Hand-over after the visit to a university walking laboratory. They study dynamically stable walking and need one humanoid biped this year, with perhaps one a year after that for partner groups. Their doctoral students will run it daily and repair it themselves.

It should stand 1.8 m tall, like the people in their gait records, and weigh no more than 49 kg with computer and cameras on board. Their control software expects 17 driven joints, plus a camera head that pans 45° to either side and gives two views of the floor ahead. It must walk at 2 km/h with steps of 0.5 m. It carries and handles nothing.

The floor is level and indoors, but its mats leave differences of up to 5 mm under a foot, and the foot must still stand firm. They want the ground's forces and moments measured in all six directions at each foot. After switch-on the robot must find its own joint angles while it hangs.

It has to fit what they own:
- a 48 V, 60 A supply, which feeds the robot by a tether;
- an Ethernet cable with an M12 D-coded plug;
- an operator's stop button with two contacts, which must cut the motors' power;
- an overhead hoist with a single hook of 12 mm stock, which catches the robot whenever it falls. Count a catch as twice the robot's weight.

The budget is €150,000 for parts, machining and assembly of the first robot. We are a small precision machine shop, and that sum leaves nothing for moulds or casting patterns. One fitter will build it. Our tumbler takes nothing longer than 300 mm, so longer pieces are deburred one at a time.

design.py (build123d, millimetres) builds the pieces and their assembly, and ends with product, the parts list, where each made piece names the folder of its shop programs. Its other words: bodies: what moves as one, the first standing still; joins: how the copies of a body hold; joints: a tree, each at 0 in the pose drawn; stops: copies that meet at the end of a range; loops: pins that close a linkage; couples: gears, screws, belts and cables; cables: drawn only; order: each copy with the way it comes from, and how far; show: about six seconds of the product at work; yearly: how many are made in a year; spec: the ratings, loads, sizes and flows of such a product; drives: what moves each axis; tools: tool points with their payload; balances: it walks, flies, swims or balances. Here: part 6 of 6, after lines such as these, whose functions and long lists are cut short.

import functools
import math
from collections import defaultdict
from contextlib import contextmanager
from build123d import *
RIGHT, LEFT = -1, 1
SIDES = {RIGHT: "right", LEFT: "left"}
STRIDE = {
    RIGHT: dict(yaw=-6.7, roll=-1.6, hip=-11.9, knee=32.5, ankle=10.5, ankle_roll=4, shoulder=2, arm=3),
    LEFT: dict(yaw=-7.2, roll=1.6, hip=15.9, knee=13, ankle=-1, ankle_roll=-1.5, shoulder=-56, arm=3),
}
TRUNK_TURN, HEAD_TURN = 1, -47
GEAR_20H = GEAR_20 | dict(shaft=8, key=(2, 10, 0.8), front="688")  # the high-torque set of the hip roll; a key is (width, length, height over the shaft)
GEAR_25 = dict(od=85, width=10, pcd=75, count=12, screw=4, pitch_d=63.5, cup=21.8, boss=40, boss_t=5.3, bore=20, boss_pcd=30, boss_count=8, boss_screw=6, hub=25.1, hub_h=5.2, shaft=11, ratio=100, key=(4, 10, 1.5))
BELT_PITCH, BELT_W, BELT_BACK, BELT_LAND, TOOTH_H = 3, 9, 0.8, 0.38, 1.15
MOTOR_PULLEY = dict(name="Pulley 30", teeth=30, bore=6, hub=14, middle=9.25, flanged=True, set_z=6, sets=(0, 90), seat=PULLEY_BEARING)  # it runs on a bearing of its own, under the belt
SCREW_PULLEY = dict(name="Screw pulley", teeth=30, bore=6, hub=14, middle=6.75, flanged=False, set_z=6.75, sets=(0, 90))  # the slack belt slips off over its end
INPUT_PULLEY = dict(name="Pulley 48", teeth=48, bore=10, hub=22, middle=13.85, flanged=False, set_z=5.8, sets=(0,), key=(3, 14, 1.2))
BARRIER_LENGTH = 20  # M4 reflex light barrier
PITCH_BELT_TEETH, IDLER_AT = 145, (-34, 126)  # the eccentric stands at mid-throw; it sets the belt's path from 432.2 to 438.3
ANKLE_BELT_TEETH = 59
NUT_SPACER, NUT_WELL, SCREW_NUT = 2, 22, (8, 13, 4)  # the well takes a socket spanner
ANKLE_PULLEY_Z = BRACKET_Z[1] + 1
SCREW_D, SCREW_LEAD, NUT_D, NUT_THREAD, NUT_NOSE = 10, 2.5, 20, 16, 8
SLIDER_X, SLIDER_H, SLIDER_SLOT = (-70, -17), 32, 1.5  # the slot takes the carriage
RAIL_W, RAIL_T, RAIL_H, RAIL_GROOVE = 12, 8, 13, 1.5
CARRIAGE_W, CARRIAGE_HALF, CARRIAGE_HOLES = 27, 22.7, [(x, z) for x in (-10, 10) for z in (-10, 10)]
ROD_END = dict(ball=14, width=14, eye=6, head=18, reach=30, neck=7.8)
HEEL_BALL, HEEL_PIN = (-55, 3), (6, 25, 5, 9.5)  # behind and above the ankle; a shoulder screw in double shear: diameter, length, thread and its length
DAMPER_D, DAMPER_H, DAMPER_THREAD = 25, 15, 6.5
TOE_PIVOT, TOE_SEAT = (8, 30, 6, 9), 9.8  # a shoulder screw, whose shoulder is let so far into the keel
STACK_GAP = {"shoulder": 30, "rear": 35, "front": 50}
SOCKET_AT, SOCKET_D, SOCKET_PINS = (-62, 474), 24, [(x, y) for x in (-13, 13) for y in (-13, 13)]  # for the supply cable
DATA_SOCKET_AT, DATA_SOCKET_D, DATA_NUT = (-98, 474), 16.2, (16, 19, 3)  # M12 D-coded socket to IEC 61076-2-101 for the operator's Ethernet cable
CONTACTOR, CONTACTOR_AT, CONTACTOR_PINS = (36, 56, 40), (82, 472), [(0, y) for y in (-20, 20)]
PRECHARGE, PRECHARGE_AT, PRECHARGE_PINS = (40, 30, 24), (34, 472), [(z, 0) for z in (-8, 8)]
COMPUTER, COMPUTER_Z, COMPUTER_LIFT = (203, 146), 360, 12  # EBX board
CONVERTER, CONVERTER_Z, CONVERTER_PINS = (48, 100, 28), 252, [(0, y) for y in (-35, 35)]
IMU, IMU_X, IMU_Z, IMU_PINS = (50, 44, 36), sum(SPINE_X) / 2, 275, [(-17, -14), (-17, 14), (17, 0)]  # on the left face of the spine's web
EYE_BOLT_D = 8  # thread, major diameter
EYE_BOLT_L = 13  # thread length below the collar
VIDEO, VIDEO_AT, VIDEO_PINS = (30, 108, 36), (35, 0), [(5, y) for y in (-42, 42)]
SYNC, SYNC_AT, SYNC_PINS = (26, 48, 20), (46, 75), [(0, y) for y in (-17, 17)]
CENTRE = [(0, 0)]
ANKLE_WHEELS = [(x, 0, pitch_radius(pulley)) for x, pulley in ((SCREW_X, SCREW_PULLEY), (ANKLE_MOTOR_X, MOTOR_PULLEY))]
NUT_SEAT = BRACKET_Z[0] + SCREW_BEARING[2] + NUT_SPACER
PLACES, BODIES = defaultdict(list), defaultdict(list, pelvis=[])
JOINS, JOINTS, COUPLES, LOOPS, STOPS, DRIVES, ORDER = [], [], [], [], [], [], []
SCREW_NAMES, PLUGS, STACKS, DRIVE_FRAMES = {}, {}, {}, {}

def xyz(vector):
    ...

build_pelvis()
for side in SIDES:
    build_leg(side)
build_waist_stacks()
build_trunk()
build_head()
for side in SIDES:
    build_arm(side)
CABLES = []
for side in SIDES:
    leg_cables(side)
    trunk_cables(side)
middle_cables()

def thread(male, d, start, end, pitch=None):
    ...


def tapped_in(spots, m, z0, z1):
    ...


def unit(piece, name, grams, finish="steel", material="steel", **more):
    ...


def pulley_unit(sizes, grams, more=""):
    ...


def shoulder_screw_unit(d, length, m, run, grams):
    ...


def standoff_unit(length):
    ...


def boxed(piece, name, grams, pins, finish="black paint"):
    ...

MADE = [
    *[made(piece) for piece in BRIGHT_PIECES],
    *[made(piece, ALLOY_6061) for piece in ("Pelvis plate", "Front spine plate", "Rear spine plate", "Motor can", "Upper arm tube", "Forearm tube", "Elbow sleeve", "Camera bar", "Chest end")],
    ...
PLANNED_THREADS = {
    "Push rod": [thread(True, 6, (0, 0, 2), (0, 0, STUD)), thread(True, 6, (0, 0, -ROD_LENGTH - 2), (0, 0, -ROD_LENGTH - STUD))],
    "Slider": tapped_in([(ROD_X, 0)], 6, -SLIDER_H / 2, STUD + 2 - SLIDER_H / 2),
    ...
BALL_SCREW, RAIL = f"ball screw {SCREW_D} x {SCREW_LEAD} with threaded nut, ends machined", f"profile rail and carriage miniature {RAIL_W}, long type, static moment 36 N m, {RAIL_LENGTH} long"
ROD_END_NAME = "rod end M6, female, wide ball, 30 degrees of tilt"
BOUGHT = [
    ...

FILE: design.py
    pulley_unit(SCREW_PULLEY, 15.5, ", no flanges"), pulley_unit(MOTOR_PULLEY, 14, " stepped to 21 N7"), pulley_unit(INPUT_PULLEY, 49, " with keyway, no flanges"),
    *[unit(f"Belt {teeth * BELT_PITCH}", f"timing belt round-tooth 3 mm, 9 wide, endless, {teeth * BELT_PITCH} long", grams, "black rubber", "rubber", flexible=True)
      for teeth, grams in ((PITCH_BELT_TEETH, 10), (ANKLE_BELT_TEETH, 4.1))],
    *[unit(f"Key {width}x{length}", f"parallel key DIN 6885 A {width} x {width} x {length}", round(0.0074 * width**2 * length, 1)) for width, length, _ in (GEAR_20H["key"], INPUT_PULLEY["key"], GEAR_25["key"])],
    unit("Light barrier", "reflex light barrier M4 x 20, 5 V", 1.7, threads=[thread(True, 4, (0, 0, 0), (0, 0, BARRIER_LENGTH))]),
    unit("Ball screw", BALL_SCREW, 82, threads=[thread(True, 8, (0, 0, NUT_SEAT - 1), (0, 0, ANKLE_PULLEY_Z), 1)]),
    unit("Ball nut", BALL_SCREW, 50, threads=[thread(True, NUT_THREAD, (0, 0, SLIDER_H / 2 - NUT_NOSE), (0, 0, SLIDER_H / 2))]),
    unit("Lock nut M8", "thin hexagon nut ISO 8675 M8 x 1", 3, threads=[thread(False, 8, (0, 0, 0), (0, 0, SCREW_NUT[2]), 1)]), {"Lock nut M6": {"bought": "ISO4035 M6"}},
    unit("Nut spacer", "supporting ring 8 x 12 x 2", 1),
    unit("Shim 6", "shim washer DIN 988 6 x 12 x 0.5", 0.3), unit("Shim 10", "shim washer DIN 988 10 x 16 x 0.5", 0.5),
    unit("Shim 40", "precision shim ring 40 x 47 x 0.5, sold in steps of 0.02", 1.8), {"Washer M3": {"bought": "ISO7089 M3"}},
    unit("Generator spacer 6", "bearing spacer ring 6 x 7.8 x 1.5, sold in steps of 0.02", 0.2), unit("Generator spacer 8", "bearing spacer ring 8 x 10 x 1.5, sold in steps of 0.02", 0.3),
    unit("Rail", RAIL, 78), unit("Carriage", RAIL, 54, threads=tapped_in(CARRIAGE_HOLES, 3, RAIL_H, RAIL_H - 3.5)),
    unit("Rod end eye", ROD_END_NAME, 18, threads=tapped_in(CENTRE, 6, -ROD_END["reach"], 12 - ROD_END["reach"])), unit("Rod end ball", ROD_END_NAME, 6),
    unit("Bush", "sintered bronze bush 8 x 10 x 20", 4, "bronze", "sintered bronze"),
    unit("Needle bearing", "needle bush 10 x 14 x 10, caged", 4.1),
    unit("Thrust washer", "thrust washer 10 x 18 x 1, bronze and PTFE", 1.3, "bronze", "bronze"),
    unit("Ankle spacer", "supporting ring 10 x 14 x 2.5", 1.5),
    shoulder_screw_unit(*HEEL_PIN, 8), shoulder_screw_unit(*TOE_PIVOT, 16), shoulder_screw_unit(10, 16, 8, 10, 17),
    {f"Dowel {size}": {"bought": f"ISO2338 {size}"} for size in ("4x14", "4x24", "4x30", "5x12", "5x20", "6x14", "6x24")},
    unit("Eye bolt", "swivelling eye bolt M8, 300 kg in every direction, forged steel, zinc-plated", 80, "zinc steel", "forged steel", threads=[thread(True, EYE_BOLT_D, (0, 0, -EYE_BOLT_L), (0, 0, 0))]),
    unit("Ankle pin", "hardened and ground pin 10 h6 x 55", 34, material="hardened steel"),
    unit("Damper", "rubber buffer mount 25 x 15, M6, two tapped holes, 70 Shore A, 650 N/mm", 22, "black rubber", "rubber",
         threads=tapped_in(CENTRE, 6, 0, DAMPER_THREAD) + tapped_in(CENTRE, 6, DAMPER_H, DAMPER_H - DAMPER_THREAD)),
    unit("Contact pad", "rubber foot 18 x 6 with stud M4 x 8", 3, "black rubber", "rubber", threads=[thread(True, 4, (0, 0, 0), (0, 0, 8))]),
    unit("Strain gauge", "foil strain gauge 350 ohm, for aluminium", 0.1, "#c98a2b plastic", "polyimide"),
    unit("Spacer 6", "aluminium round spacer M3 x 6, plain, outside 6", 0.33, "aluminium", "aluminium"),
    unit("Broaching spacer", "broaching spacer for circuit boards M3 x 3, plain bore, knurled shank, tinned steel", 0.5),
    *[standoff_unit(length) for length in STACK_GAP.values()],
    unit("Thermal pad", "self-adhesive thermal gap pad 84 x 24 x 3, 3 W/mK", 15, "grey rubber", "silicone"),
    {"Clinch standoff": {"bought": f"STANDOFF M3x{COMPUTER_LIFT}"}},
    unit("Computer", "EBX single-board computer, Pentium 4 2.8 GHz, Ethernet, with ducted cooler and two fans, 12 V 70 W", 950, "green plastic", "FR4"),
    unit("Interface card", "interface card: 48 PWM outputs, 24 encoder counters with index, 24 analogue and 24 digital inputs, 8 enable outputs with watchdog and stop input, fused 5 V for the sensors, CAN, frame grabber, one 24 V 2 A bridge, 5 V 5 W", 260, "green plastic", "FR4"),
    unit("Fan", "axial fan 60 x 60 x 15, 12 V 1.5 W, 28 m3/h", 45, "black plastic", "PBT"),
    boxed("Converter", "power unit 48 V 3000 W: six outlets with slow fuses of 40 A, brake chopper, and fused converters to 24, 12 and 5 V for the logic", 280, CONVERTER_PINS, "aluminium"),
    boxed("Contactor", "DC contactor 48 V 80 A, coil 48 V 2 W, with mirror contact and main fuse 63 A", 150, CONTACTOR_PINS),
    boxed("Precharge unit", "precharge module 48 V: relay, resistor 10 ohm 25 W, and a coil output that closes under 3 V", 55, PRECHARGE_PINS),
    unit("Data socket", "panel socket M12, D-coded, 4 poles, Ethernet 100 Mbit/s, rear mounting M16 x 1.5", 18, material="brass", threads=[thread(True, DATA_NUT[0], (0, 0, 0), (0, 0, -10), 1.5)]),
    unit("Data socket nut", "panel nut M16 x 1.5, 19 across flats", 3, material="brass", threads=[thread(False, DATA_NUT[0], (0, 0, 0), (0, 0, DATA_NUT[2]), 1.5)]),
    unit("Supply socket", "bayonet panel socket, 2 poles 80 A and 10 signal poles, keyed", 35, "black paint", "aluminium", threads=tapped_in(SOCKET_PINS, 3, 0, 4)),
    unit("Grommet 30", "rubber grommet 30 x 27 for a 1.5 mm panel", 1.6, "black rubber", "rubber"),
    unit("Grommet 24", "rubber grommet 24 x 21 for a 1.5 mm panel", 1.2, "black rubber", "rubber"),
    unit("Grommet 8", "rubber grommet 8 x 5 for a 4 mm panel", 0.5, "black rubber", "rubber"),
    unit("Cable bush", "nylon bush 5 x 7 x 10", 0.2, "white plastic", "PA6"),
    boxed("Attitude sensor", "attitude sensor: three rate gyros and three accelerometers, CAN, 12 V 2 W", 180, IMU_PINS),
    boxed("Video unit", "control unit for two remote-head cameras, 12 V 6 W", 190, VIDEO_PINS),
    boxed("Sync unit", "camera sync generator, 12 V 1 W", 40, SYNC_PINS),
    unit("Camera", "remote-head CCD camera 22 mm with lens, 12 V 1.5 W", 110, "black paint", "aluminium"),
    *[unit(piece, f"self-adhesive cloth tape, wound {width} wide", grams, "black fabric", "fabric", flexible=True) for piece, width, grams in (("Wide tape", 48, 8), ("Narrow tape", 16, 3))],
    unit("Cable tie", "cable tie 4.8 x 300, nylon, 220 N", 1.9, "white plastic", "PA66", flexible=True),
    {piece: {"bought": name} for piece, name in SCREW_NAMES.items()},
    {piece: {"bought": SCREW_NAMES[piece], "finish": "stainless steel"} for piece in ("Cap screw M3x30", "Button screw M3x6")},  # bright on the belt covers and the chest
]
PIECES = {piece: entry for entries in MADE + BOUGHT for piece, entry in entries.items()}
for piece, threads in PLANNED_THREADS.items():
    PIECES[piece]["threads"] = threads

def stride(right, left, trunk, head):
    move = {"trunk": trunk - TRUNK_TURN, "head": head - HEAD_TURN}
    for side, angles in ((RIGHT, right), (LEFT, left)):
        for joint, angle in zip(("hip", "knee", "ankle", "roll", "shoulder", "arm"), angles):
            move[f"{SIDES[side]} {joint}"] = round(angle - STRIDE[side][joint] * (side if joint == "roll" else 1), 1)
        move[f"{SIDES[side]} ankle roll"] = round(-side * angles[3] - STRIDE[side]["ankle_roll"], 1)
        move[f"{SIDES[side]} yaw"] = round(abs(trunk) / 2 - side * STRIDE[side]["yaw"], 1)
    return move


SWING, STANCE, HEEL_STRIKE, TOE_OFF = (42, 68, 14, 4, -10, 14), (6, 14, 8, -2, -10, 14), (24, 12, -8, 2, -48, 6), (-12, 28, 18, 2, 26, 6)

product = {
    "name": "Walking research biped",
    "yearly": 1,
    "balances": True,
    "pieces": PIECES,
    "bodies": dict(BODIES),
    "joins": JOINS,
    "joints": JOINTS,
    "loops": LOOPS,
    "stops": STOPS,
    "couples": COUPLES,
    "drives": DRIVES,
    "tools": [{"on": f"Arm disc-{k}", "at": xyz(place.position), "payload_kg": 0} for k, place in enumerate(PLACES["Arm disc"], 1)],  # the arms only swing
    "cables": CABLES,
    "order": ORDER,
    "show": [
        {"move": stride(SWING, STANCE, 0, -20), "seconds": 1.2},
        {"move": stride(HEEL_STRIKE, TOE_OFF, -12, 10), "seconds": 1.2},
        {"move": stride(STANCE, SWING, 0, 35), "seconds": 1.2},
        {"move": stride(TOE_OFF, HEEL_STRIKE, 12, 0), "seconds": 1.2},
        {"move": stride(SWING, STANCE, 0, -20), "seconds": 1.2},
    ],
    "spec": {"size": [None, None, 1800], "grams": 49000, "volts": 48},
}
